I visited a maker of laboratory instruments who wants help at its packing benches, and several of its neighbours have the same job. They need a six-axis collaborative robot arm that works beside people without a fence and moves trays and small housings over two shifts. We should plan for 200 arms a year.

It must handle 3 kg at the tool flange, with a reach of 619 mm from the shoulder axis to the last axis. Every joint should do 180°/s. The elbow should fold 150° each way, and the base and wrist joints turn at least 300° each way. Repeatability should be ±0.05 mm. One person carries the arm between benches, so it must stay under 16 kg.

The benches have four M6 threads on a 110 mm circle and two 5 mm dowels on 114 mm, midway between them. The foot must stay inside a 150 mm circle. On the cable's side a rail 60 mm high stands 150 mm from the centre. The existing cabinet gives 48 V, fused at 10 A, a CAN bus, and an enable line that its safety relay opens. Average draw should be about 150 W.

Tools fit ISO 9409-1-50-4-M6. Grippers have an eight-pin M8 plug and need 24 V at 0.8 A, two inputs, two outputs and RS-485.

The benches are wiped down wet, so we need IP54 and no cable outside to snag. The arm must stop on contact, to ISO 10218-1 and ISO/TS 15066. It must hold itself up when power fails, and a fitter must be able to free any joint by hand without power. Fitters should change a joint or its electronics on site with hand tools.

We have our own machining, sheet-metal, assembly and electronics benches. Outside suppliers do castings, forgings, extrusions, plastic and rubber mouldings, springs, heat treatment, plating and painting, and supply standard drive parts.

---

**What the shoulder has to lift**

The worst case is the arm held out level. I split the 619 mm into 267 from shoulder to elbow, 250 from elbow to wrist and 102 from wrist to last axis. The tool face lies 95 mm along that last axis, so with the wrist turned the worst way the payload hangs at 267 + 250 + √(102² + 95²) = 656 mm.

For the masses I estimate 2.6 kg for a large joint and 1.1 kg for a wrist joint. The moments are 3 × 0.656 for the payload, 1.1 × 0.592 for the last joint, 2.2 × 0.517 for the other two wrist joints, 2.6 × 0.267 for the elbow joint and about 0.53 for tubes, bend and flange. That makes 4.98 kg m, or 49 N m. The same sum gives 22 N m at the elbow and 5.3 N m at the first wrist axis. Two-shift work means these must lie within the rated torque.

Six equal joints would be simplest. But large joints in the wrist add 1.5 kg three times, which puts another 24 N m on the shoulder and takes the arm past 18 kg. So I use two sizes, three joints of each.

**Gears and motors**

A planetary gear with 3 arcminutes of play moves the tool 0.57 mm at 656 mm, against ±0.05 wanted. Strain wave gears have practically no play and are short. A standard size 20 is rated 40 N m, too little for 49, so the large joints take the high-torque version at 52 rated and 107 peak. The wrist takes size 14, at 7.8 and 28 N m. With 100 : 1, 180°/s is 3000 rpm at the motor.

At a gear efficiency of 0.7 the shoulder motor lifts with 49 / 100 / 0.7 = 0.70 N m. The frameless Ø70 × 10 motor gives 0.75. Stopping a falling, stretched arm from full speed in 0.3 s takes 2.7 kg m² × 10.5 rad/s² = 28 N m more, so 77 of the 107.

One crossed roller bearing carries each output. The base's is worst off, since there the arm's 77 N m tilts it: the 60 × 76 × 8 one sees 2 × 77 / 0.068 = 2.3 kN against its 5.7 kN rating.

Eight M3 screws hold the large flexspline. At 2 N m they press with about 27 kN, and plain steel at a friction of 0.15 on a 12 mm radius passes only 48 N m. A diamond-coated shim trebles that. From hub to output flange, eight M4 screws clamp through the bearing's inner ring and grip 25 kN × 0.15 × 31 mm = 116 N m. That is barely over the peak, so two Ø4 dowels back them up.

**Letting the elbow fold**

With both links in one plane, at 150° of fold their axes are only 52 mm apart 100 mm from the elbow, while waists of 68 and 47 mm need 57.5. So the links lie side by side. Each joint is a T: the barrel holds the drive, and a branch joins it to a neighbouring link. The forearm's plane stands 118 mm from the upper arm's, which leaves 35 mm between their widest skins.

The T housings have a cored room behind a narrower spigot mouth, which no cutter reaches well. At 600 a year of each size I have them sand-cast in A356 and mill the seats. The elbow, a quarter bend that narrows from the large to the small diameter, is cast the same way. The base and both arm tubes are round, so they are turned from 6061. The upper arm's Ø68 × 3 waist sees 11 MPa at the joint's peak torque.

**Joining links without flanges**

An outside bolt flange would catch sleeves and cloths. Instead each seam has a socket over a spigot, with a locating pin and radial screws under a rubber band. Twelve M3 screws at 1 N m press the Ø80 spigot with 20 kN, and its friction holds 20 × 0.15 × 40 = 120 N m against 107. Hand tightening can scatter by more than that eighth. The locating pin then backs up the friction, which is to be tested at the peak. Twelve M2.5 screws hold the Ø58 spigots, about 63 N m against 28.

One small spigot is worse off. Between elbow and forearm it bears the large elbow drive, about 88 N m of bending at its shoulder. I bond it as well: 88,000 / (π × 29² × 9.5) = 3.5 MPa in the compound. Whether the bond keeps that up on aluminium, under a load that swings for years, needs a fatigue test. The forearm's wrist end sees 28 + (107 − 28) × 45 / 250 = 42 N m in the same case. Eight screws would hold just that, with no margin. The wrist joints are alike, so all the small seams have twelve, for 42 × 12 / 8 = 63 N m, and this one is to be tested.

**Holding on without power**

A friction brake's coil must pull against its whole clamping force as long as the arm runs. A Ø4 pin that drops between the six points of a star on the motor shaft needs under 1 N from its spring, and its coil holds it with 0.7 W.

A dead stop from 3000 rpm would wreck the gear, so the star slips between two dry linings. On the large joints 120 N × 2 × 0.3 × 14.3 mm = 1.03 N m, or 103 N m at the joint. That is nominally just below the gear's peak and twice the arm's load. The wrist slips at 28 N m. Shims set both within a tenth, so they can reach 113 and 31 N m. That is over the gears' repeated peaks, but under the 191 and 54 N m that catalogues allow for rare shocks. A knob on the pin's tail frees the joint once the cap is off.

**Cables through the middle**

Slip rings would allow endless turning, which nobody asks for. The harness twists in a steel tube through each joint, with a bore of 12 or 8 mm. The tube turns with the output, keeps the cores off the fast shaft and carries the output's encoder ring up to the drive board.

One continuous harness would have to come out whole for any repair. I use seven sections, from the base connector to the first board and on from board to board, each with two power cores and a signal cable, ending in plugs slim enough for the tubes. Clamps on the boards take the twist, and plastic bushes guard the tubes' output ends. A side-entry connector sits on a flat of the base. The tool flange holds a small board for the gripper's 24 V and signals, and a flush M8 socket.

The enable line alone feeds the gate drivers and brake coils. When the relay opens it, torque goes and all pins drop, whatever the controllers do, as long as the harness is sound.

**Building and repairing**

Each joint is built aside. Hub, bearing, retainer and output flange go in from the output end, and the gear from the cap's end. The motor, clutch and rear plate follow as one unit on three long screws, then encoder rings and board, and the joint is tested. The links then go together from the base outwards. Caps are moulded in PC-ABS and close on foam gaskets, so four screws open a joint to its board.

**Check against the brief**

- Reach: met, 619 mm.
- Payload over two shifts: not shown yet. The gear's 49 of 52 N m at the shoulder rests on estimated masses, and that rating is for 2000 rpm at the motor, not 3000. The joints have to be weighed, and the gear's life worked out for the buyer's cycle. The motor's 0.70 of 0.75 N m rests on an assumed gear efficiency and is to be tested. Both margins are thin, and a load centre far beyond the flange uses them up. Gear and harness life are to be tested.
- Speed: 180°/s is what the drives are laid out for; to be tested under load.
- Travel: met for the base and wrist joints, at ±360° until the stops named below are in, though a folded-back flange can meet the forearm, which the controller must prevent. The elbow's 150° is missed in some poses. Its own links clear to 165°, but the wrist meets the upper arm or shoulder between 140° and 157°, and the controller must end the fold there. The buyer must say whether that is enough, since more takes a new layout of the links.
- Repeatability: to be tested. One count of the 18-bit output encoder is 0.015 mm at full reach.
- Mass: met by estimate at 14 kg, to be weighed.
- Foot and rail: met, Ø130, and 127 mm out to the connector's back. The bench pattern is met.
- Supply: 48 V and the CAN bus are met, and the harness takes both and the enable line to every drive board; the 150 W average is to be tested. Lifting full load at full speed takes about 220 W, or 4.6 A, for moments at the shoulder motor's shaft alone. What all joints draw together has to be worked out against the 10 A fuse. The buyer must also say whether the enable line can give the 0.3 A at 48 V that the boards draw from it, and whether the cabinet has a resistor to burn what braking motors give back.
- Tool face and gripper plug: met, with 24 V at 1 A.
- IP54: to be tested. No cable outside: met, but for the supply lead at the base and the gripper's own.
- Contact stop and the two standards: missed until the cap opening, the travel stops and the two-channel monitoring named below are in, and then to be tested. Contact is sensed from motor current and the two encoders. ISO 10218-1 wants such functions at PL d in two channels, and how to get that with one controller on each board has to be worked out before release. From full speed the stretched arm runs on 3.14 × 0.3 / 2 × 656 = 309 mm, so beside people the controller holds it to a monitored lower speed, which costs cycle time. Measured contact forces set that speed, and until they are known nobody works within the arm's reach.
- Holding without power: met for an arm at rest; catching a fast joint is to be tested. A joint can turn up to 0.6° before a point meets the pin, which is nearly 7 mm at the tool from the shoulder alone.
- Release by hand: met for a fitter, but the cap must come off first, which is slow, so quick release is missed if someone is pinned. The cap needs a sealed opening that opens without tools, with the knob brought up into it. Without power the knob lies 8 mm under the large cap's top and 12 mm under the small one's, where only 4 mm of flat top lies beyond its axis. Room for two fingertips has to be worked out there, and a lid that seals but can't hold the pin up. A warning printed on the board beside the knob says to hold the arm first, since a freed shoulder or elbow lets it fall.
- Change on site: met for joints and boards. The bonded forearm and elbow stay together.

Only software limits the travel. I chose that to get full turns, but a fault there could overtwist the harness, short the 48 V to the enable line and keep the pins from dropping. So every joint but the elbow needs a mechanical stop that is carried along, which costs full turns but must leave the 300° asked. Until then the safe stop is missed for that fault. In a large joint the stop must bear the gear's 107 N m on a radius of about 41 mm, or 2.6 kN, and the swinging arm's blow besides. The gap between retainer and output flange is only 3.5 mm high and holds the retainer's screw heads, so the stop's place and shape have to be worked out.

Not yet in the model that follows:

- Holding up its release: cap opening, travel stops and two-channel monitoring.
- Before castings are ordered: the buyer's answer on the fold.

design.py (build123d, millimetres) builds the pieces and their assembly, and ends with product, the parts list, where each made piece names the folder of its shop programs. Its other words: bodies: what moves as one, the first standing still; joins: how the copies of a body hold; joints: a tree, each at 0 in the pose drawn; stops: copies that meet at the end of a range; couples: gears, screws, belts and cables; cables: drawn only; order: each copy with the way it comes from, and how far; show: about six seconds of the product at work; stands: false if it is held, hung or bolted down; mounted: what a wall, door or bench holds; carries: the load of its use; yearly: how many are made in a year; spec: the ratings, loads, sizes and flows of such a product; drives: what moves each axis; tools: tool points with their payload; unit: two parts of one bought reducer or screw; tolerances: datums, sizes and fits that matter, by piece. Part 1 of 3:

FILE: design.py
"""Six-axis collaborative arm, 3 kg, 619 mm: three large and three small strain wave joints on a flared base."""

import math
from functools import cache

from build123d import *


# Links
SHOULDER_HEIGHT = 157  # foot to J2
UPPER_ARM = 267  # J2 to J3
ELBOW_OFFSET = 118  # upper arm's plane to forearm's plane
FOREARM = 250  # J3 to J4
TOOL_FACE = 95  # J5 to the face of the tool flange

POSE = Q1, Q2, Q3, Q4, Q5, Q6 = 149, 40.5, -100, -26.5, 96, -2.5
TRAVEL, ELBOW_TRAVEL = 360, 165  # each way
JOINT_SPEED, RATIO, PAYLOAD = 180, 100, 3

# Threads and fits
PITCH = {2: 0.4, 2.5: 0.45, 3: 0.5, 4: 0.7, 6: 1, 8: 1, 10: 0.75}  # the M8 and the M10 are the fine threads of the solenoids and the tool socket
CLEAR = {2.5: 2.9, 3: 3.4, 4: 4.5, 6: 6.6}
HEAD = {2.5: (4.5, 2), 3: (5.5, 2.5), 4: (7, 3)}  # ISO 4762: head diameter, key
SLIP = 0.04  # play of a turned pilot in its bore
REGISTER = 0.01  # play of the pilots that centre the gear's parts and the motor on each other, H6 on h6
PILOT = 0.03  # least play of a spigot in its socket; the radial screws draw it shut and clamp the two together
MILLED_BAND, TURNED_BAND, FINE_BAND = 0.035, 0.025, 0.013  # tolerance of a milled spigot, of a turned spigot or socket, and of the small turned seats
NIP = 0.2  # a clamped bearing ring stands so far proud of its seat; its width may be 0.12 under, the seat 0.05 over
SNUG = 0.02  # play of a clamped or bonded ring in its seat, and of a dowel in the piece that comes off
PRESS = 0.02  # interference of a pin
SEAT = 0.01  # interference of a ball bearing's inner ring, k5; the outer rings aren't pressed
BOND = 0.04  # room for retaining compound
EDGE, LEAD_IN = 0.3, 0.5  # chamfers
PIN_OUT, PIN_ROOM = 2.5, 2.4  # a locating pin stands out of its spigot; depth of its hole in the socket
GAP = 0.5  # between pieces that pass each other

# Both joint sizes
BLEND = 5  # branch into barrel
CAST_ROUND = 2  # in the cored rooms
CAP_ROUND, CAP_DRAFT = 8, 1
CAP_PROUD, BEAD_PROUD, BEAD_HIGH = 0.3, 1.2, 2  # cap and its rim, over the barrel's radius
CAP_FIELD_DEEP = 0.6
CAP_SCREW, CAP_WELL = 2.5, 5
CAP_SCREW_LONG, CAP_SHOULDER, CAP_HOLE, CAP_BOSS, CAP_FLOOR = 6, 3.2, 3.5, 8, 2.5
GASKET_T, GASKET_SQUEEZED = 2, 1.35  # closed-cell foam, squeezed by a third
BAND_PROUD, BAND_STRETCH = 0.3, 0.02  # the band's bore is 2 % under its groove
SHEET_T = 1.5  # clamp ring and brake star
GEAR_SCREW = 3  # class 12.9, tightened to 2 N m in the hub; to 1.5 N m in the casting, where 8 of thread bear 4.3 kN against 2.5 to 3.3
FRICTION_T = 0.2  # shim that trebles the grip under the flexspline
BUSH_LIP, BUSH_OUT, BUSH_PLAY, BUSH_ROUND = 1.2, 1, 0.2, 1.5  # cable bush
HUB_DOWEL_OUT = 4  # two dowels carry the joint's torque from the hub into the output flange
BOSS_RISE = 1.5  # flexspline's boss under its diaphragm
LEDGE_T = 9  # under the circular spline
AIR_GAP, MOTOR_SLOTS, MOTOR_POLES = 0.6, 18, 20
MOTOR_SCREW_ANGLES = 60, 170, 300  # one stands off its third, so that the motor fits only with its cable way at the window
STAR_POINTS, STAR_TIP, STAR_REACH, STAR_ROUND = 6, 1.6, 1.3, 2  # the points reach so far past the pin's middle
SHIM_T, PRESSURE_T, LINING_T, FLAT_DEEP, CLIP_T, CLIP_LAND = 0.5, 1, 0.5, 0.75, 1.2, 1.9  # slip clutch
LASER_PLAY = 0.2  # of a laser-cut piece on the motor shaft
WAVE_SHOWN = 0.2
PRELOAD_HIGH, PRELOAD_FREE, PRELOAD_N = 0.9, 1.7, 20  # wave washer on the motor's rear bearing, fitted and free
PLATE_T, PLATE_RIM = 8, 2
COIL_D, COIL_HIGH, COIL_THREAD = 16, 8.5, 8  # brake solenoid
BRAKE_PIN, BRAKE_STROKE, BRAKE_ANGLE, ARMATURE = 4, 2.5, 90, (6, 3)
RELEASE_TAIL, RELEASE_KNOB, COIL_LEAD_X = 2, (4, 3), -3.5  # hand release of the brake
PILLAR_AF, PILLAR_STUD = 5, 6
BOARD_T, BOARD_HOLE, READ_GAP = 1.6, 2.7, 1.3  # the output's read head is 0.9 high and flies 0.4 over its ring
OUT_RING_D, OUT_RING_T, OUT_RING_LIP, OUT_TRACKS_R = 30, 3.7, 1, 11.2  # the head lies midway between the ring's two tracks
MOTOR_TRACK, MOTOR_TRACK_T, MOTOR_HUB_T = (31, 40), 1, 4  # the motor's ring lies a step lower, and outside the output's
SET_SCREW, SET_LONG, SET_RISE = 2, 4, 1.5  # in the encoder rings' hubs
WAY_WIDE, WAY_ROUND, LEAD_NOTCH = 22, 3.5, 10  # cable ways
SOCKET_HIGH, SOCKET_DEEP, SOCKET_Y, SOCKET_TAIL = 6, 9, 6.5, 1.4  # the sockets' pins end inside the board, clear of the rings
CLAMP_DEEP, CLAMP_X, PLUG_ROOM = 3, -9, 5  # cable clamp, and room to draw the plugs behind it
LINK_WIDE, PLUG_PITCH, PHASE_WIDE, SMALL_SOCKET = 12, 3.2, 10, (6, 6, 4)
CORE_D, BUS_D, THIN_D, CORE_PITCH, CABLE_BEND, THIN_BEND = 1.8, 2, 0.8, 2.1, 6.5, 2.6
CORES = (-CORE_PITCH, CORE_D, "red"), (0, BUS_D, "violet"), (CORE_PITCH, CORE_D, "black")

UP, DOWN = (Align.CENTER, Align.CENTER, Align.MIN), (Align.CENTER, Align.CENTER, Align.MAX)
FLIP = Rot(180, 0, 0)


def on_circle(d, count, z, start=0, facing=1):
    """Places on a bolt circle, with their z out of the face."""
    return [Rot(0, 0, start + k * 360 / count) * Pos(d / 2, 0, z) * (Pos() if facing > 0 else FLIP) for k in range(count)]


def round_about(d, count, z):
    """Places round a cylinder, with their z pointing outward."""
    return [Rot(0, 0, (k + 0.5) * 360 / count) * Pos(d / 2, 0, z) * Rot(0, 90, 0) for k in range(count)]


def behind(clamp):
    """The place of the link socket that a cable clamp guards."""
    return clamp * Pos(-CLAMP_DEEP / 2 - PLUG_ROOM, 0, 0)


def at_plug(y):
    """The cores fan out to their three plugs."""
    return y * PLUG_PITCH / CORE_PITCH


class JointSize:
    """The levels of a joint. z runs from the crossing of barrel and branch toward the cap, x along the branch."""

    def __init__(self):
        self.r = self.d / 2
        self.band_top = self.end - GAP
        self.seam = self.band_top - self.band_wide - self.strip
        self.screw_line = self.strip + self.band_wide / 2  # radial screws, from the spigot's shoulder
        self.socket_deep = self.spigot_long + GAP
        self.seat_d = self.groove_d - 2 * self.link_screw - 0.4  # under the heads of the radial screws
        self.pin_circle = (self.spigot_d + self.spigot_bore) / 2
        self.disc_top = self.seam + self.socket_deep + self.disc_t
        self.roller_z = self.disc_top + GAP + self.retainer_screw + self.retainer_t
        self.roller_top = self.roller_z + self.roller[2]
        self.hub_z = self.disc_top + 1
        self.hub_top = self.roller_top + 2
        self.hub_face = self.hub_z + self.hub_floor
        self.tube_z = self.hub_z - 2
        self.head_room, self.bush_hole = self.boss_bore + 4, self.boss_bore + 1.5
        self.cup_z = self.hub_face + FRICTION_T
        self.spline_z = self.cup_z + self.cup_long
        self.spline_top = self.spline_z + self.spline_wide
        self.ledge = self.spline_top + GEAR_SCREW + GAP
        self.front_z = self.spline_top + 1.5
        self.front_top = self.front_z + self.front[2]
        self.floor = max(self.front_top, self.ledge + 2.5)
        self.stack_z = self.floor + 1 + self.winding
        self.stack_top = self.stack_z + self.stack
        self.rotor_z = self.stack_z - 2
        self.star_z = self.stack_top + self.winding + 1.2
        self.lining_levels = [self.star_z - LINING_T, self.star_z + SHEET_T]
        self.pressure_levels = [self.lining_levels[0] - PRESSURE_T, self.lining_levels[1] + LINING_T]
        self.washer_z = self.pressure_levels[0] - self.washer_high - (self.washers - 1) * self.washer_t
        self.washer_levels = [self.washer_z + k * self.washer_t for k in range(self.washers)]
        self.shim_z = self.washer_z - SHIM_T
        self.flats_z, self.flats = self.washer_z + GAP, self.star_bore - 2 * FLAT_DEEP
        self.clip_z = self.pressure_levels[1] + PRESSURE_T
        self.plate_z = self.clip_z + CLIP_T + CLIP_LAND + GAP
        self.plate_top = self.plate_z + PLATE_T
        self.rear_top = self.plate_z + self.rear[2]
        self.board_z = self.plate_top + self.pillar
        self.board_top = self.board_z + BOARD_T
        self.out_ring_top = self.board_z - READ_GAP
        self.out_ring_z = self.out_ring_top - OUT_RING_T
        self.tube_top = self.out_ring_top - OUT_RING_LIP
        self.shaft_top = self.out_ring_z - GAP
        self.knob_z = self.board_top + BRAKE_STROKE + 1
        self.boss_z = self.board_top + self.top_pillar
        self.branch_place = Pos(self.branch, 0, 0) * Rot(0, 90, 0)
        self.slant_plane = Plane(Pos(0, 0, self.slant_z) * Rot(0, -self.slant, 0))
        self.rim_plane = self.slant_plane.offset(GASKET_SQUEEZED)
        self.retainer_holes = on_circle(self.retainer_pcd, 6, self.roller_z, 30, -1)
        self.flange_holes = on_circle(self.flange_pcd, self.cup_count, self.hub_z, 180 / self.cup_count, -1)
        self.dowel_holes = on_circle(self.flange_pcd, 2, self.hub_z, 0, -1)
        self.cup_holes = on_circle(self.cup_pcd, self.cup_count, self.hub_face)
        self.spline_holes = on_circle(self.spline_pcd, self.spline_count, self.spline_z, 180 / self.spline_count)
        self.cam_holes = on_circle(self.cam_pcd, 4, self.spline_top, 0, -1)
        self.motor_holes = [Rot(0, 0, angle) * Pos(self.motor_pcd / 2, 0, self.ledge) for angle in MOTOR_SCREW_ANGLES]
        self.pillar_holes = on_circle(self.pillar_pcd, 4, self.plate_top, 45)
        self.coil_place = Rot(0, 0, BRAKE_ANGLE) * Pos(self.brake_r, 0, self.plate_top)
        self.motor_set = round_about(self.rear[0] + SEAT + 2 * SET_LONG, 1, self.shaft_top - MOTOR_HUB_T + SET_RISE)[0]
        self.output_set = round_about(self.tube_d - SLIP + 2 * SET_LONG, 1, self.out_ring_z + SET_RISE)[0]
        self.link_holes = round_about(self.spigot_d, self.link_count, self.screw_line)  # from the spigot's shoulder
        self.link_seats = round_about(self.seat_d, self.link_count, self.screw_line)
        self.pin_place = Pos(self.pin_circle / 2, 0, self.spigot_long)
        self.clamp_place = Pos(CLAMP_X, 0, self.board_top)
        self.link_sockets = [behind(self.clamp_place), Pos(self.way_x - 1, SOCKET_Y, self.board_top)]  # mouths toward +x
        self.phase_socket = Pos(self.way_x - 1, -SOCKET_Y, self.board_top)
        self.brake_socket = Pos(-LEAD_NOTCH / 2 - 2, self.brake_r, self.board_top)


class Large(JointSize):
    name = "Large"
    d, end, branch, top = 96, -49.5, 59, 60
    slant_z, slant, band_wide, strip = 24, 26, 7, 4
    cap_field, pillar_pcd, cap_wall, cap_web, groove_d = 58, 78, 2.5, 1.5, 92
    spigot_d, spigot_bore, spigot_long, link_count, link_screw, link_long, pin = 80, 68, 11, 12, 3, 8, (3, 8)
    skirt_d, throat_d, relief_d, support_d, room_d, sill, branch_wall = 90, 54, 71, 85, 88, 8, 4.5
    disc_t, hub_floor, flange_pcd, flange_screw, flange_long, dowel = 4.5, 6.5, 48, 4, 12, (4, 10)
    roller, seal, tube_seal = (60, 76, 8), (64, 71, 4), (14, 18, 3)
    retainer_t, retainer_pcd, retainer_screw, retainer_long = 2.5, 82, 3, 8
    gear, pitch_d, rated, peak = 20, 50.8, 52, 107
    spline_d, spline_wide, spline_pcd, spline_count, spline_long = 70, 7.5, 62, 12, 16
    cup_long, boss_d, boss_bore, boss_t, cup_pcd, cup_count, cup_screw_long = 21.3, 32, 16, 4.5, 24, 8, 12
    cam_pcd, cam_screw, cam_long, tube_d, tube_bore = 24, 3, 12, 14, 12
    front, rear, preload = (30, 42, 7), (20, 27, 4), (23, 26.6, 0.3)
    stator_d, stack, winding, stator_bore, rotor_bore, stator_rim, phase_d = 70, 10, 5, 51, 40, 2, 1.8
    motor_pcd, motor_screw, motor_long, pilot_d = 77, 3, 50, 82.4
    star_bore, star_ring, star_root, clip_groove, clip_wide, clip_lug, brake_r = 25, 32, 5, 23.9, 3, 4.4, 30
    # Each washer is squeezed 0.9 at 67 N/mm. 120 N on two dry linings with a friction of 0.3: the star slips at 1.03 N m, twice what the loaded arm puts on J2's
    washers, washer_d, washer_t, washer_high, washer_free, washer_n = 2, 35, 0.4, 1.2, 2.1, 60
    board_d, way_x, pillar, top_pillar = 84, 33, 10, 5


class Small(JointSize):
    name = "Small"
    d, end, branch, top = 70, -47.5, 45, 66
    slant_z, slant, band_wide, strip = 27, 25, 5.5, 3.5
    cap_field, pillar_pcd = 41, 55
    cap_wall, cap_web, groove_d = 2.2, 5, 67
    spigot_d, spigot_bore, spigot_long, link_count, link_screw, link_long, pin = 58, 48, 9.5, 12, 2.5, 6, (2, 8)
    skirt_d, throat_d, relief_d, support_d, room_d, sill, branch_wall = 66, 38, 47.5, 62, 63, 6, 4
    disc_t, hub_floor, flange_pcd, flange_screw, flange_long, dowel = 3.5, 11, 33, 3, 10, (3, 10)
    roller, seal, tube_seal = (40, 51, 5), (44, 49, 3), (10, 14, 3)
    retainer_t, retainer_pcd, retainer_screw, retainer_long = 2, 58, 2.5, 8
    gear, pitch_d, rated, peak = 14, 35.56, 7.8, 28
    spline_d, spline_wide, spline_pcd, spline_count, spline_long = 50, 6, 44, 6, 14
    cup_long, boss_d, boss_bore, boss_t, cup_pcd, cup_count, cup_screw_long = 18.5, 23, 11, 3.5, 17, 6, 12
    cam_pcd, cam_screw, cam_long, tube_d, tube_bore = 19, 2.5, 10, 10, 8
    front, rear, preload = (25, 32, 4), (15, 24, 5), (19.6, 23.6, 0.25)
    stator_d, stack, winding, stator_bore, rotor_bore, stator_rim, phase_d = 50, 8, 4, 35, 26, 1.6, 1.4
    motor_pcd, motor_screw, motor_long, pilot_d = 55, 2.5, 40, 59.6
    star_bore, star_ring, star_root, clip_groove, clip_wide, clip_lug, brake_r = 20, 26, 4, 19, 2.6, 4, 22.5
    # The washer is squeezed 0.9 at 44 N/mm: the star slips at 0.28 N m
    washers, washer_d, washer_t, washer_high, washer_free, washer_n = 1, 28, 0.3, 0.9, 1.8, 40
    board_d, way_x, pillar, top_pillar = 61, 22, 16, 6


LARGE, SMALL = Large(), Small()

# Base
BASE_HIGH = SHOULDER_HEIGHT + LARGE.seam
FOOT_D, FOOT_HIGH, CONE_TOP = 130, 9, 85
BOLT_PCD, BOLT_POCKET, BOLT_SEAT = 110, 12, 10
LIP_D, LIP_Z = 6, 28  # takes the feather edge off each pocket's lip
DOWEL_D, DOWEL_PCD, DOWEL_DEEP = 5, 114, 7
BASE_BORE, BASE_RECESS, BASE_RECESS_DEEP, BASE_PLATE_T, BASE_PLATE_PCD = 82, 100, 5.5, 2, 91
FLAT_X, PLUG_Z = 56, 24
PLUG_WIDE, PLUG_HIGH, PLUG_FLANGE, PLUG_FLANGE_T, PLUG_SCREWS = 34, 24, 50, 3, 43
PLUG_PARTING, HOOD_NEAR, HOOD_FAR, GLAND_D, GLAND_LONG = 30, 60, 71, 18, 26  # from the flat
PLUG_WINDOW, PLUG_WINDOW_R, BASE_THREAD = (26, 16), 4, 7
BOLT_HOLES = on_circle(BOLT_PCD, 4, BOLT_SEAT, 45)
LIP_HOLES = round_about(FOOT_D, 4, LIP_Z)
LIP_DEEP = (FOOT_D - BOLT_PCD) / 2
DOWEL_HOLES = on_circle(DOWEL_PCD, 2, 0, 90, -1)
BASE_PLATE_HOLES = on_circle(BASE_PLATE_PCD, 3, BASE_RECESS_DEEP, 60, -1)
PLUG_PLACE = Location(Plane((FLAT_X, 0, PLUG_Z), (0, 1, 0), (1, 0, 0)))
PLUG_HOLES = [Pos(side * PLUG_SCREWS / 2, 0, 0) for side in (-1, 1)]

# Arms: diameter of the waist, its wall, where the flares begin at the near and the far end
UPPER_WAIST, FORE_WAIST = (68, 3, (19, 18), 14, 8), (47, 2.75, (22, 17), 16, 6)
ELBOW_IN, ELBOW_OUT = ELBOW_OFFSET + LARGE.seam, 60  # its shoulders, from the crossing of J3 and the forearm
ELBOW_FULLNESS = 1.8
ELBOW_WALL, ELBOW_ROOM_REACH = 4.5, 16
UPPER_LONG, FORE_LONG = UPPER_ARM - 2 * LARGE.branch, FOREARM - ELBOW_OUT - SMALL.branch
ELBOW_SPIGOTS = ((LARGE, Pos(0, 0, ELBOW_IN)), (SMALL, Pos(ELBOW_OUT, 0, 0) * Rot(0, 90, 0)))

# Tool flange, ISO 9409-1-50-4-M6
TOOL_D, TOOL_PCD, TOOL_SCREW, TOOL_RECESS, TOOL_PIN = 63, 50, 6, 31.5, 6
TOOL_THREAD, TOOL_RECESS_DEEP = 9, 18
TOOL_COLLAR, TOOL_SOCKET_Z, TOOL_SPOT, TOOL_SPOT_R = 3.5, -78, 12, 27.5
TOOL_FLAT_R, TOOL_FLAT_WIDE = 29.5, 16  # the socket lies flush in it
TOOL_FLOOR, TOOL_LEAD_R, TOOL_LEAD_D, TOOL_PILLAR, TOOL_PILLAR_PCD, TOOL_BOARD_D, TOOL_TAIL = -70, 19.75, 6, 5, 39, 46, 5
TOOL_TAIL_THREAD, TOOL_COUPLING, TOOL_COUPLING_DEEP = 10, 8, 5.5  # the socket's tail, and the thread in it for an M8 plug to IEC 61076-2-104
TOOL_CLAMP_X, LOOP_R, LOOP_Z, LOOP_ENDS = -6, 9, -54.5, (-7, -2)  # the harness's service loop, and the middles of its two half turns
TOOL_HOLES = on_circle(TOOL_PCD, 4, -TOOL_FACE, 45, -1)
TOOL_PIN_HOLE = Pos(TOOL_PCD / 2, 0, -TOOL_FACE) * FLIP
TOOL_PILLAR_HOLES = on_circle(TOOL_PILLAR_PCD, 2, TOOL_FLOOR, 90)
TOOL_SOCKET_PLACE = Pos(TOOL_SPOT_R, 0, TOOL_SOCKET_Z) * Rot(0, 90, 0)
TOOL_BOARD_TOP = TOOL_FLOOR + TOOL_PILLAR + BOARD_T
TOOL_NOTCH_X = TOOL_LEAD_R - TOOL_LEAD_D / 2
TOOL_CLAMP = Pos(TOOL_CLAMP_X, 0, TOOL_BOARD_TOP)
TOOL_LINK_SOCKET, TOOL_LEAD_SOCKET = behind(TOOL_CLAMP), Pos(TOOL_NOTCH_X - 1, 0, TOOL_BOARD_TOP)


class Round(float):
    """A corner's radius, where a plain number is a chamfer."""


def contour(outline):
    """The points (r, z, radius of the arc that ends there) of a turned outline given as (diameter, z, corner)."""
    points = []
    for k, (d, z, *corner) in enumerate(outline):
        here = Vector(d / 2, z)
        back, on = ((Vector(p[0] / 2, p[1]) - here).normalized() for p in (outline[k - 1], outline[(k + 1) % len(outline)]))
        if not corner:
            points.append((here.X, here.Y, 0))
            continue
        radius = corner[0] if isinstance(corner[0], Round) else 0
        leg = radius / math.tan(math.radians(back.get_angle(on)) / 2) if radius else corner[0]
        a, b = here + back * leg, here + on * leg
        points += [(a.X, a.Y, 0), (b.X, b.Y, math.copysign(radius, back.cross(on).Z))]
    return points


def half_section(outline):
    """The sketch that is revolved about z."""
    points = contour(outline)
    with BuildSketch(Plane.XZ) as sketch:
        with BuildLine():
            for a, b in zip([points[-1], *points], points):
                RadiusArc(a[:2], b[:2], b[2]) if b[2] else Line(a[:2], b[:2])
        make_face()
    return sketch.sketch


def ring_outline(inner, outer, low, high, edge=EDGE):
    return [(inner, low, edge), (outer, low, edge), (outer, high, edge), (inner, high, edge)]


def bore(d, deep):
    Cylinder(d / 2, deep, align=DOWN, mode=Mode.SUBTRACT)


def pilot_deep(m, deep):
    return deep + 3 * PITCH[m]


def tapped(m, deep):
    """A blind thread and its pilot hole."""
    bore(m, deep)
    bore(m - PITCH[m], pilot_deep(m, deep))


def thread_deep(m, reach):
    """Thread for a screw that reaches in so far."""
    return math.ceil(2 * (reach + 2 * PITCH[m])) / 2


def way_sketch(x, z, wide=WAY_WIDE, radius=WAY_ROUND, angle=0):
    """A cable notch, from x outward."""
    with BuildSketch(Plane.XY.offset(z).rotated((0, 0, angle))) as sketch:
        with Locations((x, 0)):
            RectangleRounded(30, wide, radius, align=(Align.MIN, Align.CENTER))
    return sketch.sketch


def spigot_outline(j, z=0):
    d = j.spigot_d - PILOT
    return [(d, z), (d, z + j.spigot_long, LEAD_IN), (j.spigot_bore, z + j.spigot_long)]


def spigot_section(j):
    return half_section([(0, 0), *spigot_outline(j)[:2], (0, j.spigot_long)])


def spigot_holes(j, place):
    """Radial threads and the hole of the locating pin."""
    with Locations([place * p for p in j.link_holes]):
        bore(j.link_screw, (j.spigot_d - j.spigot_bore) / 2 + 0.5)
    with Locations(place * j.pin_place):
        bore(j.pin[0] - PRESS, pin_deep(j))


def pin_deep(j):
    return j.pin[1] - PIN_OUT


def socket_holes(j, place, pin_angle=0):
    """Counterbored radial holes under the band, and the hole that the locating pin enters."""
    with Locations([place * p for p in j.link_seats]):
        Cylinder(j.link_screw, 6, align=UP, mode=Mode.SUBTRACT)
        bore(CLEAR[j.link_screw], 4)
    with Locations(place * Rot(0, 0, pin_angle) * Pos(j.pin_circle / 2, 0, j.socket_deep) * FLIP):
        bore(j.pin[0] + 0.1, PIN_ROOM)


# Housings and caps


@cache
def housing_skin(j):
    """Barrel and branch, blended, before the ends are cut."""
    with BuildPart() as skin:
        Cylinder(j.r, 4 * j.r, rotation=(0, 0, 180))
        with Locations(Plane.YZ):
            Cylinder(j.r - 0.5, j.branch + 10, align=UP, rotation=(0, 0, -90))
        crotch = [e for e in skin.edges() if e.geom_type not in (GeomType.LINE, GeomType.CIRCLE)]
        fillet(crotch, BLEND)
    return skin.part


@cache
def branch_room(j):
    """The cored room in the branch. Above the sill it opens into the barrel as the cable window."""
    with BuildPart() as room:
        with Locations(Plane.YZ.offset(0.55 * j.r)):
            Cylinder(j.r - 0.5 - j.branch_wall, j.branch - j.branch_wall - 0.55 * j.r, align=UP)
        fillet(room.edges().filter_by(GeomType.CIRCLE).sort_by(Axis.X)[-1], CAST_ROUND)
        with Locations((0, 0, j.sill)):
            Cylinder(j.r - 1, 2 * j.r, align=DOWN, mode=Mode.SUBTRACT)
        with Locations(Plane.YZ.offset(j.branch - j.branch_wall)):
            Cylinder(j.spigot_bore / 2, 40, align=UP)
    return room.part


def barrel_bores(j):
    """From the output end: skirt, roller bearing, room for the hub, throat, circular spline, stator support."""
    ledge_z, roller, spline = j.spline_z - LEDGE_T, j.roller[1] + SNUG, j.spline_d + REGISTER
    return [(0, j.end - 5), (j.skirt_d, j.end - 5), (j.skirt_d, j.roller_z + NIP), (roller, j.roller_z + NIP, LEAD_IN), (roller, j.roller_top), (j.relief_d, j.roller_top),
            (j.relief_d, ledge_z), (j.throat_d, ledge_z), (j.throat_d, j.spline_z), (spline, j.spline_z), (spline, j.ledge, EDGE), (j.support_d, j.ledge),
            (j.support_d, j.sill - 3), (j.room_d, j.sill - 1), (j.room_d, j.top + 10), (0, j.top + 10)]


def housing_threads(j):
    """Places, size and depth of the blind threads."""
    motor_reach = j.motor_long - (j.plate_top - j.ledge)
    return [(j.retainer_holes, j.retainer_screw, thread_deep(j.retainer_screw, j.retainer_long - j.retainer_t)),
            (j.motor_holes, j.motor_screw, thread_deep(j.motor_screw, motor_reach))]


def housing(j):
    with BuildPart() as part:
        add(housing_skin(j))
        split(bisect_by=Plane.XY.offset(j.end), keep=Keep.TOP)
        split(bisect_by=j.slant_plane, keep=Keep.BOTTOM)
        split(bisect_by=Plane.YZ.offset(j.branch), keep=Keep.BOTTOM)
        revolve(j.branch_place * spigot_section(j), Axis.X)
        add(branch_room(j), mode=Mode.SUBTRACT)
        revolve(Rot(0, 0, 180) * half_section(barrel_bores(j)), Axis.Z, mode=Mode.SUBTRACT)
        for places, m, deep in housing_threads(j):
            with Locations(places):
                tapped(m, deep)
        with Locations(j.spline_holes):
            bore(GEAR_SCREW, LEDGE_T)
        spigot_holes(j, j.branch_place)
    return part.part


def cap_radius(j, z, proud=CAP_PROUD):
    """The cap's outside at that level: widest where the seam is lowest."""
    return j.r + proud - (z - j.slant_z + j.r * math.tan(math.radians(j.slant))) * math.tan(math.radians(CAP_DRAFT))


def cap_outline(j, wall=0, proud=CAP_PROUD):
    low, top = -10, j.top - wall
    return [(0, low), (2 * (cap_radius(j, low, proud) - wall), low), (2 * (cap_radius(j, top, proud) - wall), top, Round(CAP_ROUND - wall)), (0, top)]


def cap_boss_places(j):
    return [Pos(0, 0, j.boss_z - j.plate_top) * p for p in j.pillar_holes]


def sunk_field(j, z):
    with Locations((0, 0, z)):
        Cone(j.cap_field / 2 - CAP_FIELD_DEEP, j.cap_field / 2, CAP_FIELD_DEEP, align=DOWN, mode=Mode.SUBTRACT)


@cache
def cap_room(j):
    """The room in the cap, round its four bosses and their webs."""
    high = j.top - j.boss_z
    with BuildPart() as room:
        revolve(half_section(cap_outline(j, j.cap_wall)), Axis.Z)
        sunk_field(j, j.top - j.cap_wall)
        for place in cap_boss_places(j):
            with Locations(place):
                Cone(CAP_BOSS / 2, CAP_BOSS / 2 + high * math.tan(math.radians(CAP_DRAFT)), high, align=UP, mode=Mode.SUBTRACT)
            with BuildSketch(Plane(place * Pos(0, 0, 0.5))):
                Rectangle(12, j.cap_web, align=(Align.MIN, Align.CENTER))
            extrude(amount=high, taper=-CAP_DRAFT, mode=Mode.SUBTRACT)
        split(bisect_by=j.rim_plane, keep=Keep.TOP)
    return room.part


@cache
def cap_skin(j):
    """The cap before it is hollowed: dome, rim bead, sunk field and screw wells."""
    with BuildPart() as skin:
        revolve(half_section([*cap_outline(j, proud=BEAD_PROUD)[:2], (2 * cap_radius(j, j.top, BEAD_PROUD), j.top), (0, j.top)]), Axis.Z)
        split(bisect_by=j.rim_plane.offset(BEAD_HIGH), keep=Keep.BOTTOM)
        revolve(half_section(cap_outline(j)), Axis.Z)
        split(bisect_by=j.rim_plane, keep=Keep.TOP)
        sunk_field(j, j.top)
        with Locations([p * Pos(0, 0, CAP_FLOOR) for p in cap_boss_places(j)]):
            high = j.top - j.boss_z
            Cone(CAP_WELL / 2, CAP_WELL / 2 + high * math.tan(math.radians(CAP_DRAFT)), high, align=UP, mode=Mode.SUBTRACT)
            bore(CAP_HOLE, CAP_FLOOR)
    return skin.part


def cap(j):
    with BuildPart() as part:
        add(cap_skin(j))
        add(cap_room(j), mode=Mode.SUBTRACT)
    return part.part


def gasket_axes(j):
    """Half axes of the gasket's outer and inner ellipse."""
    return [(r / math.cos(math.radians(j.slant)), r) for r in (j.r + 0.2, j.room_d / 2 + 0.2)]


def gasket(j):
    outer, inner = gasket_axes(j)
    with BuildPart() as part:
        with BuildSketch():
            Ellipse(*outer)
            Ellipse(*inner, mode=Mode.SUBTRACT)
        extrude(amount=GASKET_T)
    return part.part


def band_outline(j):
    inner, outer, high = round(j.groove_d * (1 - BAND_STRETCH) - 0.1, 1), j.d + 2 * BAND_PROUD, j.band_wide
    return [(inner, 0), (outer, 0, Round(0.6)), (outer, high, Round(0.6)), (inner, high)]


def band(j):
    with BuildPart() as part:
        revolve(half_section(band_outline(j)), Axis.Z)
    return part.part


# The output side of a joint


def shoulder_d(bearing, ring):
    """Diameter of a shoulder that touches only the inner (0) or the outer (1) ring."""
    return bearing[0] + round((0.27, 0.7)[ring] * (bearing[1] - bearing[0]) * 2) / 2


def flange_outline(j):
    neck, face, floor = j.skirt_d - 2 * GAP, j.hub_z - NIP, j.seam + j.socket_deep
    return [(j.spigot_d, j.seam, LEAD_IN), (j.d, j.seam, LEAD_IN), (j.d, j.seam + j.strip), (j.groove_d, j.seam + j.strip), (j.groove_d, j.band_top), (neck, j.band_top),
            (neck, j.disc_top, EDGE), (j.seal[0], j.disc_top), (j.seal[0], j.roller_z, LEAD_IN), (j.roller[0] + SLIP, j.roller_z, EDGE), (j.roller[0] + SLIP, face),
            (j.head_room, face, EDGE), (j.head_room, floor + BUSH_LIP), (j.bush_hole, floor + BUSH_LIP), (j.bush_hole, floor, EDGE), (j.spigot_d, floor)]


def output_flange(j):
    with BuildPart() as part:
        revolve(half_section(flange_outline(j)), Axis.Z)
        with Locations(j.flange_holes):
            Hole(CLEAR[j.flange_screw] / 2)
        with Locations(j.dowel_holes):
            Hole((j.dowel[0] + SNUG) / 2)
        socket_holes(j, Pos(0, 0, j.seam))
    return part.part


def hub_outline(j):
    seat, collar = j.roller[0] - SNUG / 2, shoulder_d(j.roller, 0)
    rim = [(j.throat_d, j.hub_top, EDGE), (j.throat_d, j.hub_face)] if j.hub_top > j.hub_face else []  # the large hub's rim stands round the cup
    return [(j.boss_bore, j.hub_z, EDGE), (seat, j.hub_z, LEAD_IN), (seat, j.roller_top), (collar, j.roller_top), (collar, j.hub_top, EDGE), *rim, (j.boss_bore, j.hub_face, EDGE)]


def output_hub(j):
    with BuildPart() as part:
        revolve(half_section(hub_outline(j)), Axis.Z)
        with Locations(j.flange_holes):
            bore(j.flange_screw, j.hub_floor)
        with Locations(j.dowel_holes):
            bore(j.dowel[0] - PRESS, j.hub_floor)
        with Locations(j.cup_holes):
            bore(GEAR_SCREW, j.hub_floor)
    return part.part


def retainer_outline(j):
    low, flange, outer, collar = j.disc_top + GAP, j.roller_z - j.retainer_t, j.skirt_d - 0.1, j.retainer_pcd - HEAD[j.retainer_screw][0] - 1
    seal_z = j.roller_z - GAP - j.seal[2]
    return [(j.seal[0] + 2, low), (collar, low, EDGE), (collar, flange), (outer, flange, EDGE), (outer, j.roller_z, EDGE), (j.seal[1], j.roller_z, EDGE), (j.seal[1], seal_z), (j.seal[0] + 2, seal_z)]


def retainer(j):
    with BuildPart() as part:
        revolve(half_section(retainer_outline(j)), Axis.Z)
        with Locations(j.retainer_holes):
            Hole(CLEAR[j.retainer_screw] / 2)
    return part.part


def tube_outline(j):
    head, seat, pilot = j.head_room - 2 * GAP, j.boss_bore + 2 * PRESS, j.boss_bore - REGISTER
    return [(j.tube_bore, j.tube_z, LEAD_IN), (head, j.tube_z, EDGE), (head, j.hub_z), (seat, j.hub_z), (seat, j.hub_face - 1), (pilot, j.hub_face - 0.5), (pilot, j.cup_z + 3),
            (j.tube_d - SLIP, j.cup_z + 4), (j.tube_d - SLIP, j.tube_top, EDGE), (j.tube_bore, j.tube_top, EDGE)]


def wire_tube(j):
    with BuildPart() as part:
        revolve(half_section(tube_outline(j)), Axis.Z)
    return part.part


def bush_outline(j):
    floor, hole, neck, collar = j.seam + j.socket_deep, j.tube_bore - GAP, j.bush_hole - BUSH_PLAY, j.head_room - BUSH_PLAY
    low, top = floor - BUSH_OUT, j.tube_z - BUSH_PLAY / 2
    return [(hole, low, Round(BUSH_ROUND)), (neck, low, EDGE), (neck, floor + BUSH_LIP), (collar, floor + BUSH_LIP, EDGE), (collar, top), (hole, top)]


def cable_bush(j):  # the harness twists in it; its collar lies between output flange and wire tube
    with BuildPart() as part:
        revolve(half_section(bush_outline(j)), Axis.Z)
    return part.part


def boss_sketch(j):
    """The face of the flexspline's boss."""
    with BuildSketch() as sketch:
        Circle(j.boss_d / 2)
        Circle(j.boss_bore / 2, mode=Mode.SUBTRACT)
        with PolarLocations(j.cup_pcd / 2, j.cup_count):
            Circle(CLEAR[GEAR_SCREW] / 2, mode=Mode.SUBTRACT)
    return sketch.sketch


def clamp_ring(j):
    with BuildPart() as part:
        extrude(boss_sketch(j), amount=SHEET_T)
    return part.part


# The motor side of a joint


def support_outline(j):
    low, outer, step, lip = j.front_z - 1, j.support_d - REGISTER, j.plate_z - PLATE_RIM - EDGE, shoulder_d(j.front, 1)
    seat, clear, bearing, boss = j.stator_d + BOND, j.stator_d - 2 * j.stator_rim + 2, j.front[1] + SNUG, j.front[1] + 4
    return [(lip, low), (boss, low, EDGE), (boss, j.ledge), (outer, j.ledge, LEAD_IN), (outer, step), (j.pilot_d - SLIP, step), (j.pilot_d - SLIP, j.plate_z, EDGE),
            (seat, j.plate_z, LEAD_IN), (seat, j.stack_z), (clear, j.stack_z), (clear, j.floor), (bearing, j.floor, EDGE), (bearing, j.front_z), (lip, j.front_z)]


def stator_support(j):
    with BuildPart() as part:
        revolve(half_section(support_outline(j)), Axis.Z)
        with Locations(j.motor_holes):
            Hole(CLEAR[j.motor_screw] / 2)
        extrude(way_sketch(j.stator_d / 2 - 10, j.stack_top), amount=j.plate_z - j.stack_top, mode=Mode.SUBTRACT)
    return part.part


def shaft_outline(j):
    hole, front, rear, rotor, star = j.tube_d + 1, j.front[0] + SEAT, j.rear[0] + SEAT, j.rotor_bore - BOND, j.star_bore - SLIP
    front_stop, rear_stop, collar, groove_top, shoulder = shoulder_d(j.front, 0), shoulder_d(j.rear, 0), j.rotor_bore + 3, j.clip_z + CLIP_T, j.plate_z
    return [(hole, j.spline_top, EDGE), (front, j.spline_top, EDGE), (front, j.front_top), (front_stop, j.front_top), (front_stop, j.front_top + 1), (collar, j.front_top + 1, EDGE),
            (collar, j.rotor_z), (rotor, j.rotor_z), (rotor, j.shim_z, LEAD_IN), (star, j.shim_z), (star, groove_top - 1.3), (j.clip_groove, groove_top - 1.3), (j.clip_groove, groove_top),
            (star, groove_top), (star, shoulder - GAP, EDGE), (rear_stop, shoulder - GAP), (rear_stop, shoulder), (rear, shoulder), (rear, j.shaft_top, LEAD_IN), (hole, j.shaft_top, EDGE)]


def cam_thread(j):
    return thread_deep(j.cam_screw, j.cam_long - j.spline_wide)


def motor_shaft(j):
    with BuildPart() as part:
        revolve(half_section(shaft_outline(j)), Axis.Z)
        with Locations(j.cam_holes):
            tapped(j.cam_screw, cam_thread(j))
        with Locations(on_circle(j.flats, 2, j.flats_z)):  # the flats that drive the pressure plates
            Box(2 * FLAT_DEEP, j.star_bore, j.plate_z - j.flats_z, align=(Align.MIN, Align.CENTER, Align.MIN), mode=Mode.SUBTRACT)
    return part.part


def brake_star(j):
    """A light ring with tapered, springy points. Stopped dead from 3000 rpm, the large one yields 0.5 mm and strikes the pin with 550 N"""
    root, tip = j.star_ring / 2 - GAP, j.brake_r + STAR_REACH
    with BuildPart() as part:
        with BuildSketch() as star:
            Circle(j.star_ring / 2)
            with PolarLocations(0, STAR_POINTS):
                Polygon((root, -j.star_root / 2), (tip, -STAR_TIP / 2), (tip, STAR_TIP / 2), (root, j.star_root / 2), align=None)
            fillet([v for v in star.vertices() if Vector(v).length < j.brake_r], STAR_ROUND)
            Circle((j.star_bore + LASER_PLAY) / 2, mode=Mode.SUBTRACT)
        extrude(amount=SHEET_T)
    return part.part


def pressure_plate(j):
    """One on each side of the star, keyed to the shaft's flats and faced with a lining"""
    with BuildPart() as part:
        with BuildSketch(mode=Mode.PRIVATE) as hole:
            Circle((j.star_bore + LASER_PLAY) / 2)
            Rectangle(j.flats + LASER_PLAY, j.washer_d, mode=Mode.INTERSECT)
        Cylinder(j.washer_d / 2, PRESSURE_T, align=UP)
        extrude(hole.sketch, amount=PRESSURE_T, mode=Mode.SUBTRACT)
    return part.part


def plate_outline(j):
    outer, low, bearing, lip = j.support_d - 0.2, j.plate_z - PLATE_RIM, j.rear[1] + REGISTER, j.preload[0] + GAP
    floor = j.rear_top + PRELOAD_HIGH  # the rear bearing's outer ring floats, against its wave washer
    return [(j.pilot_d, low, EDGE), (outer, low), (outer, j.plate_top, EDGE), (lip, j.plate_top, EDGE), (lip, floor), (bearing, floor), (bearing, j.plate_z, EDGE), (j.pilot_d, j.plate_z)]


def rear_plate(j):
    with BuildPart() as part:
        revolve(half_section(plate_outline(j)), Axis.Z)
        with Locations(j.motor_holes):
            Hole(CLEAR[j.motor_screw] / 2)
        with Locations(j.pillar_holes):
            bore(CAP_SCREW, PLATE_T)
        with Locations(j.coil_place):
            bore(COIL_THREAD, PLATE_T)
        extrude(way_sketch(j.way_x, j.plate_top), amount=-PLATE_T - PLATE_RIM, mode=Mode.SUBTRACT)
    return part.part


@cache
def drive_board_sketch(j):
    with BuildSketch() as sketch:
        Circle(j.board_d / 2)
        Circle(j.tube_bore / 2 + 0.5, mode=Mode.SUBTRACT)
        add(way_sketch(j.way_x, 0, radius=2), mode=Mode.SUBTRACT)
        add(way_sketch(j.brake_r - RELEASE_KNOB[0], 0, LEAD_NOTCH, 2, BRAKE_ANGLE), mode=Mode.SUBTRACT)
    return sketch.sketch


def drive_board(j):
    with BuildPart() as part:
        extrude(drive_board_sketch(j), amount=BOARD_T)
        with PolarLocations(j.pillar_pcd / 2, 4, 45):
            Hole(BOARD_HOLE / 2)
    return part.part


# Base, arms, elbow and tool flange


def base_outline():
    j = LARGE
    return [(BASE_RECESS, 0, LEAD_IN), (FOOT_D, 0, 1.5), (FOOT_D, FOOT_HIGH, Round(20)), (j.d, CONE_TOP, Round(20)), (j.d, BASE_HIGH, 1), *spigot_outline(j, BASE_HIGH),
            (j.spigot_bore, CONE_TOP + 7), (BASE_BORE, CONE_TOP), (BASE_BORE, BASE_RECESS_DEEP, LEAD_IN), (BASE_RECESS, BASE_RECESS_DEEP)]


def make_base():
    with BuildPart() as part:
        revolve(half_section(base_outline()), Axis.Z)
        with Locations(BOLT_HOLES):  # four M6 on a circle of 110
            Cylinder(BOLT_POCKET / 2, BASE_HIGH, align=UP, mode=Mode.SUBTRACT)
            bore(CLEAR[6], BOLT_SEAT)
        with Locations(LIP_HOLES):
            bore(LIP_D, LIP_DEEP)
        with Locations((FLAT_X, 0, FOOT_HIGH)):
            Box(20, FOOT_D, BASE_HIGH, align=(Align.MIN, Align.CENTER, Align.MIN), mode=Mode.SUBTRACT)
        with BuildSketch(Plane(PLUG_PLACE)):
            RectangleRounded(*PLUG_WINDOW, PLUG_WINDOW_R)
        extrude(amount=BASE_BORE / 2 - FLAT_X - 5, mode=Mode.SUBTRACT)
        with Locations([PLUG_PLACE * p for p in PLUG_HOLES] + BASE_PLATE_HOLES):
            tapped(3, BASE_THREAD)
        with Locations(DOWEL_HOLES):
            bore(DOWEL_D, DOWEL_DEEP)
            bore(DOWEL_D - 0.2, DOWEL_DEEP + 1)
        spigot_holes(LARGE, Pos(0, 0, BASE_HIGH))
    return part.part


def make_base_plate():
    with BuildPart() as part:
        with BuildSketch():
            Circle(BASE_RECESS / 2 - GAP)
            with PolarLocations(BASE_PLATE_PCD / 2, 3, 60):
                Circle(CLEAR[3] / 2, mode=Mode.SUBTRACT)
        extrude(amount=BASE_PLATE_T)
    return part.part


def arm_outline(j, waist, long):
    d, wall, (near, far), outer, inner = waist
    band_top, fall = j.strip + j.band_wide, (j.d - d) / 2  # the flares fall at 45 degrees
    outside = lambda flare: [(j.d, 0, EDGE), (j.d, j.strip), (j.groove_d, j.strip), (j.groove_d, band_top), (j.d, band_top), (j.d, flare, Round(outer)), (d, flare + fall, Round(inner))]
    inside = lambda flare: [(j.spigot_d, 0, LEAD_IN), (j.spigot_d, j.socket_deep), (j.spigot_bore, j.socket_deep), (j.spigot_bore, flare + 4), (d - 2 * wall, flare + fall)]
    turned = lambda points: [(p[0], long - p[1], *p[2:]) for p in points]
    return outside(near) + turned(outside(far))[::-1] + turned(inside(far)) + inside(near)[::-1]


def arm(j, waist, long, far_pin):
    with BuildPart() as part:
        revolve(half_section(arm_outline(j, waist, long)), Axis.Z)
        socket_holes(j, Pos())
        socket_holes(j, Pos(0, 0, long) * FLIP, far_pin)
    return part.part


def make_upper_arm():
    return arm(LARGE, UPPER_WAIST, UPPER_LONG, 0)


def make_forearm():
    return arm(SMALL, FORE_WAIST, FORE_LONG, 180)


def elbow_section(angle):
    """Middle, radius and plane of the bend so many degrees from the large end."""
    c, s = math.cos(math.radians(angle)), math.sin(math.radians(angle))
    first, last, power = LARGE.r - 0.25, SMALL.r - 0.25, 2 / ELBOW_FULLNESS
    inner = Vector(ELBOW_OUT - (ELBOW_OUT - first) * c, 0, ELBOW_IN - (ELBOW_IN - last) * s)
    outer = Vector(ELBOW_OUT - (ELBOW_OUT + first) * c**power, 0, ELBOW_IN - (ELBOW_IN + last) * s**power)
    across = (inner - outer).normalized()
    return Plane((inner + outer) / 2, across, Vector(across.Z, 0, -across.X)), (inner - outer).length / 2


@cache
def elbow_bend(wall=0, first=0, last=90):
    with BuildPart() as bend:
        for k in range(9):
            plane, radius = elbow_section(first + k * (last - first) / 8)
            with BuildSketch(plane):
                Circle(radius - wall)
        loft()
    return bend.part


@cache
def elbow_room():
    """The cored room, with the bores of both spigots."""
    with BuildPart() as room:
        add(elbow_bend(ELBOW_WALL, 8, 82))
        for j, place in ELBOW_SPIGOTS:
            with Locations(place * Pos(0, 0, -ELBOW_ROOM_REACH)):
                Cylinder(j.spigot_bore / 2, 50, align=UP)
    return room.part


def make_elbow():
    with BuildPart() as part:
        add(elbow_bend())
        for j, place in ELBOW_SPIGOTS:
            revolve(place * spigot_section(j), Axis(place))
        add(elbow_room(), mode=Mode.SUBTRACT)
        for j, place in ELBOW_SPIGOTS:
            spigot_holes(j, place)
    return part.part


def tool_outline():
    j, face = SMALL, -TOOL_FACE
    return [(0, face + TOOL_RECESS_DEEP), (TOOL_RECESS, face + TOOL_RECESS_DEEP), (TOOL_RECESS, face, LEAD_IN), (TOOL_D - SLIP, face, LEAD_IN), (TOOL_D - SLIP, j.seam - TOOL_COLLAR),
            (j.d, j.seam - TOOL_COLLAR, LEAD_IN), (j.d, j.seam), *spigot_outline(j, j.seam), (j.spigot_bore, TOOL_FLOOR), (0, TOOL_FLOOR)]


def make_tool_flange():
    with BuildPart() as part:
        revolve(half_section(tool_outline()), Axis.Z)
        with Locations(TOOL_HOLES):  # ISO 9409-1-50-4-M6
            tapped(TOOL_SCREW, TOOL_THREAD)
        with Locations(TOOL_PIN_HOLE):
            bore(TOOL_PIN, TOOL_PIN)
            bore(TOOL_PIN - 0.2, TOOL_PIN + 1)
        with Locations((TOOL_FLAT_R, 0, TOOL_SOCKET_Z)):
            Box(TOOL_D / 2, TOOL_D, TOOL_FLAT_WIDE, align=(Align.MIN, Align.CENTER, Align.CENTER), mode=Mode.SUBTRACT)
        with Locations(TOOL_SOCKET_PLACE):
            Cylinder(TOOL_SPOT / 2, 6, align=UP, mode=Mode.SUBTRACT)
            tapped(TOOL_TAIL_THREAD, TOOL_TAIL + 0.5)
        with Locations((TOOL_LEAD_R, 0, TOOL_FLOOR)):
            bore(TOOL_LEAD_D, TOOL_FLOOR - TOOL_SOCKET_Z + 2)
        with Locations(TOOL_PILLAR_HOLES):
            tapped(CAP_SCREW, thread_deep(CAP_SCREW, PILLAR_STUD))
        spigot_holes(SMALL, Pos(0, 0, SMALL.seam))
    return part.part


@cache
def tool_board_sketch():
    with BuildSketch() as sketch:
        Circle(TOOL_BOARD_D / 2)
        add(way_sketch(TOOL_NOTCH_X, 0, 8, 2), mode=Mode.SUBTRACT)
    return sketch.sketch


def make_tool_board():
    with BuildPart() as part:
        extrude(tool_board_sketch(), amount=BOARD_T)
        with PolarLocations(TOOL_PILLAR_PCD / 2, 2, 90):
            Hole(BOARD_HOLE / 2)
    return part.part


# The two sizes of each joint piece


def make_large_housing():
    return housing(LARGE)


def make_small_housing():
    return housing(SMALL)


def make_large_cap():
    return cap(LARGE)


def make_small_cap():
    return cap(SMALL)


def make_large_gasket():
    return gasket(LARGE)


def make_small_gasket():
    return gasket(SMALL)


def make_large_band():
    return band(LARGE)


def make_small_band():
    return band(SMALL)


def make_large_output_flange():
    return output_flange(LARGE)


def make_small_output_flange():
    return output_flange(SMALL)


def make_large_output_hub():
    return output_hub(LARGE)


def make_small_output_hub():
    return output_hub(SMALL)


def make_large_retainer():
    return retainer(LARGE)


def make_small_retainer():
    return retainer(SMALL)


def make_large_wire_tube():
    return wire_tube(LARGE)


def make_small_wire_tube():
    return wire_tube(SMALL)


def make_large_cable_bush():
    return cable_bush(LARGE)


def make_small_cable_bush():
    return cable_bush(SMALL)


def make_large_clamp_ring():
    return clamp_ring(LARGE)


def make_small_clamp_ring():
    return clamp_ring(SMALL)


def make_large_stator_support():
    return stator_support(LARGE)


def make_small_stator_support():
    return stator_support(SMALL)


def make_large_motor_shaft():
    return motor_shaft(LARGE)


def make_small_motor_shaft():
    return motor_shaft(SMALL)


def make_large_brake_star():
    return brake_star(LARGE)


def make_small_brake_star():
    return brake_star(SMALL)


def make_large_pressure_plate():
    return pressure_plate(LARGE)


def make_small_pressure_plate():
    return pressure_plate(SMALL)


def make_large_rear_plate():
    return rear_plate(LARGE)


def make_small_rear_plate():
    return rear_plate(SMALL)


def make_large_drive_board():
    return drive_board(LARGE)


def make_small_drive_board():
    return drive_board(SMALL)


# Bought parts


def make_screw(m, long):
    head, key = HEAD[m]
    with BuildPart() as part:
        revolve(half_section([(0, -long), (m, -long, 0.12 * m), (m, 0), (head, 0), (head, m, 0.08 * m), (0, m)]), Axis.Z)
        with BuildSketch(Plane.XY.offset(m)):
            RegularPolygon(key / 2, 6, major_radius=False)
        extrude(amount=-0.55 * m, mode=Mode.SUBTRACT)
    return part.part


def make_cap_screw():
    """Its shoulder bottoms on the pillar, so that the cap's floor bears only the gasket's push."""
    with BuildPart() as part:
        add(make_screw(CAP_SCREW, CAP_SCREW_LONG))
        Cylinder(CAP_SHOULDER / 2, CAP_FLOOR, align=DOWN)
    return part.part


def make_set_screw():
    with BuildPart() as part:
        revolve(half_section([(0, -SET_LONG), (SET_SCREW, -SET_LONG, EDGE), (SET_SCREW, 0), (0, 0)]), Axis.Z)
        with BuildSketch():
            RegularPolygon(0.9 / 2, 6, major_radius=False)
        extrude(amount=-1.2, mode=Mode.SUBTRACT)
    return part.part


def make_pin(d, long):
    with BuildPart() as part:
        Cylinder(d / 2, long, align=UP)
        chamfer(part.edges().filter_by(GeomType.CIRCLE), 0.1 * d)
    return part.part

def make_pillar(long):
    relief = 1.5 * PITCH[CAP_SCREW]
    with BuildPart() as part:
        with BuildSketch():
            RegularPolygon(PILLAR_AF / 2, 6, major_radius=False, rotation=30)
        extrude(amount=long)
        revolve(half_section([(0, -PILLAR_STUD), (CAP_SCREW, -PILLAR_STUD, EDGE), (CAP_SCREW, -relief), (1.9, -relief), (1.9, 0), (0, 0)]), Axis.Z)
        with Locations((0, 0, long)):
            bore(CAP_SCREW, pillar_thread(long))
    return part.part


def pillar_thread(long):
    return min(long - 0.8, 5.5)


def make_race(bearing, ring):
    inner, outer, wide = bearing
    track, groove, shield = (inner + share * (outer - inner) for share in (0.32, 0.2, 0.62))
    with BuildPart() as part:
        balls = [(groove + 0.1, 0.4 * wide), (track + 0.1, 0.25 * wide), (track + 0.1, GAP), (shield, GAP), (shield, 0), (outer, 0, EDGE)]
        outline = balls if ring else [(inner, 0, EDGE), (track, 0), (track, 0.25 * wide), (groove, 0.4 * wide)]
        revolve(half_section(outline + [(p[0], wide - p[1], *p[2:]) for p in outline[::-1]]), Axis.Z)
    return part.part


def make_lip_seal(size):
    shaft, outer, wide = size
    back = (shaft + outer) / 2 + 0.6
    with BuildPart() as part:
        revolve(half_section([(shaft + 0.8, 0), (outer, 0, EDGE), (outer, wide), (back, wide), (back, 1), (shaft + 1.6, 1), (shaft + 0.8, wide - 0.5), (shaft - 0.2, wide - 0.9), (shaft + 0.8, 0.8)]), Axis.Z)
    return part.part


def make_circular_spline(j):
    with BuildPart() as part:
        revolve(half_section(ring_outline(1.002 * j.pitch_d, j.spline_d, 0, j.spline_wide)), Axis.Z)  # its fine teeth are drawn as a smooth face
        with PolarLocations(j.spline_pcd / 2, j.spline_count, 180 / j.spline_count):
            Hole(3.5 / 2)
    return part.part


def make_flexspline(j):
    teeth, wall, low = 0.993 * j.pitch_d, 0.012 * j.pitch_d, -j.cup_long
    cup, inside, skin = teeth - wall, teeth - 3 * wall, low + BOSS_RISE
    with BuildPart() as part:
        revolve(half_section([(j.boss_bore, low, EDGE), (j.boss_d, low), (j.boss_d, skin), (cup, skin, Round(2 + wall)), (cup, -wall), (teeth, 0), (teeth, j.spline_wide), (inside, j.spline_wide),
                              (inside, skin + wall, Round(2)), (j.boss_d, skin + wall), (j.boss_d, low + j.boss_t), (j.boss_bore, low + j.boss_t)]), Axis.Z)
        with PolarLocations(j.cup_pcd / 2, j.cup_count):
            Hole(3.5 / 2)
    return part.part


def make_friction_shim(j):
    with BuildPart() as part:
        extrude(boss_sketch(j), amount=FRICTION_T)
    return part.part


def make_wave_generator(j):
    """The cam in its thin ball bearing, with a hollow hub that sits on the motor shaft without play."""
    ball, track, high, hub = 0.07 * j.pitch_d, 0.82 * j.pitch_d, j.spline_wide - EDGE, j.front_z - j.spline_z
    with BuildPart() as part:
        revolve(half_section([(j.tube_seal[1], 0, EDGE), (0.95 * j.pitch_d, 0, EDGE), (0.95 * j.pitch_d, high), (track + 0.8 * ball, high), (track + 0.8 * ball, high / 2), (track - 0.8 * ball, high / 2),
                              (track - 0.8 * ball, high), (shoulder_d(j.front, 0) - 0.2, high), (shoulder_d(j.front, 0) - 0.2, hub), (j.front[0] + SEAT, hub), (j.front[0] + SEAT, j.spline_wide),
                              (j.tube_d + 1, j.spline_wide), (j.tube_d + 1, j.tube_seal[2]), (j.tube_seal[1], j.tube_seal[2])]), Axis.Z)
        with Locations((0, 0, high / 2 + 0.2)):
            with PolarLocations(track / 2, 23):
                Sphere(ball / 2)
        with PolarLocations(j.cam_pcd / 2, 4):
            Hole(CLEAR[j.cam_screw] / 2)
    return part.part


def make_stator(j):
    with BuildPart() as part:
        revolve(half_section(ring_outline(j.stator_bore, j.stator_d, 0, j.stack, 0.2)), Axis.Z)
        with PolarLocations(j.stator_bore / 2, MOTOR_SLOTS):
            Box(2.4, 1.2, j.stack, align=UP, mode=Mode.SUBTRACT)  # slot mouths
    return part.part


def make_windings(j):
    inner, outer = j.stator_bore + 2.6, j.stator_d - 2 * j.stator_rim
    with BuildPart() as part:
        for root, tip in ((0, -j.winding), (j.stack, j.stack + j.winding)):
            revolve(half_section([(inner, root), (outer, root), (outer, tip, 1), (inner, tip, 1)]), Axis.Z)
            with Locations((0, 0, tip)):
                with PolarLocations((inner + outer) / 4, MOTOR_SLOTS):
                    Box(outer - inner, 0.9, 1.5 * j.winding, mode=Mode.SUBTRACT)  # between the coils
    return part.part


def make_rotor(j):
    outer = j.stator_bore - 2 * AIR_GAP
    with BuildPart() as part:
        revolve(half_section(ring_outline(j.rotor_bore, outer, 0, j.stack + 4)), Axis.Z)
        with PolarLocations(outer / 2, MOTOR_POLES):
            Box((outer - j.rotor_bore) / 2, 0.5, j.stack + 4, align=UP, mode=Mode.SUBTRACT)  # between the magnets
    return part.part


def make_wave_washer(inner, outer, thick, fitted):
    wave = (fitted + WAVE_SHOWN - thick) / 2
    rim = lambda d: Edge.make_spline([Vector(d / 2, 0, wave + wave * math.cos(math.radians(3 * a))).rotate(Axis.Z, a) for a in range(0, 360, 10)], periodic=True)
    with BuildPart() as part:
        extrude(Face.make_surface_from_curves(rim(inner), rim(outer)), amount=thick, dir=(0, 0, 1))
    return part.part


def make_clutch_washer(j):
    """It presses the star between the two linings: a slip clutch that spares the gear when the pin drops at speed."""
    return make_wave_washer(j.star_bore + 0.3, j.washer_d, j.washer_t, j.washer_high)


def make_flat_ring(inner, outer, thick):
    with BuildPart() as part:
        Cylinder(outer / 2, thick, align=UP)
        Hole(inner / 2)
    return part.part


def make_circlip(j):
    inner, gap, lug = j.clip_groove / 2, 4, 4
    with BuildPart() as part:
        with BuildSketch():
            with Locations((0, 0.2 * j.clip_wide)):
                Circle(inner + 0.8 * j.clip_wide)
            Rectangle(gap + 2 * lug, inner + j.clip_lug, align=(Align.CENTER, Align.MAX))
            Circle(inner + j.clip_lug - 0.1, mode=Mode.INTERSECT)
            Circle(inner, mode=Mode.SUBTRACT)
            Rectangle(gap, 2 * inner, align=(Align.CENTER, Align.MAX), mode=Mode.SUBTRACT)
            with Locations((0, -inner - j.clip_lug / 2 + 0.8)):
                with GridLocations(gap + lug, 0, 2, 1):
                    Circle(0.9, mode=Mode.SUBTRACT)
        extrude(amount=CLIP_T)
    return part.part


def make_solenoid():
    """Coil and case with a threaded nose, which guides the pin."""
    room_top, neck, eye = COIL_HIGH - 1.5, COIL_THREAD - 1.4, RELEASE_TAIL + 0.2
    room_low = room_top - ARMATURE[1] - BRAKE_STROKE
    with BuildPart() as part:
        revolve(half_section([(BRAKE_PIN + 0.1, -PLATE_T), (COIL_THREAD, -PLATE_T, LEAD_IN), (COIL_THREAD, -1), (neck, -1), (neck, 0), (COIL_D, 0), (COIL_D, COIL_HIGH, LEAD_IN), (eye, COIL_HIGH),
                              (eye, room_top), (ARMATURE[0] + 0.2, room_top), (ARMATURE[0] + 0.2, room_low), (BRAKE_PIN + 0.1, room_low)]), Axis.Z)
    return part.part


def make_brake_pin(j):
    """Its tail rises through the board's notch: with the cap off, a pull of 7 N on the knob frees the joint without power."""
    top, tip, knob = COIL_HIGH - 1.5, j.star_z + SHEET_T + GAP - j.plate_top, j.knob_z - j.plate_top
    with BuildPart() as part:
        revolve(half_section([(0, tip), (BRAKE_PIN, tip, EDGE), (BRAKE_PIN, top - ARMATURE[1]), (ARMATURE[0], top - ARMATURE[1]), (ARMATURE[0], top), (RELEASE_TAIL, top),
                              (RELEASE_TAIL, knob), (RELEASE_KNOB[0], knob), (RELEASE_KNOB[0], knob + RELEASE_KNOB[1], LEAD_IN), (0, knob + RELEASE_KNOB[1])]), Axis.Z)
    return part.part
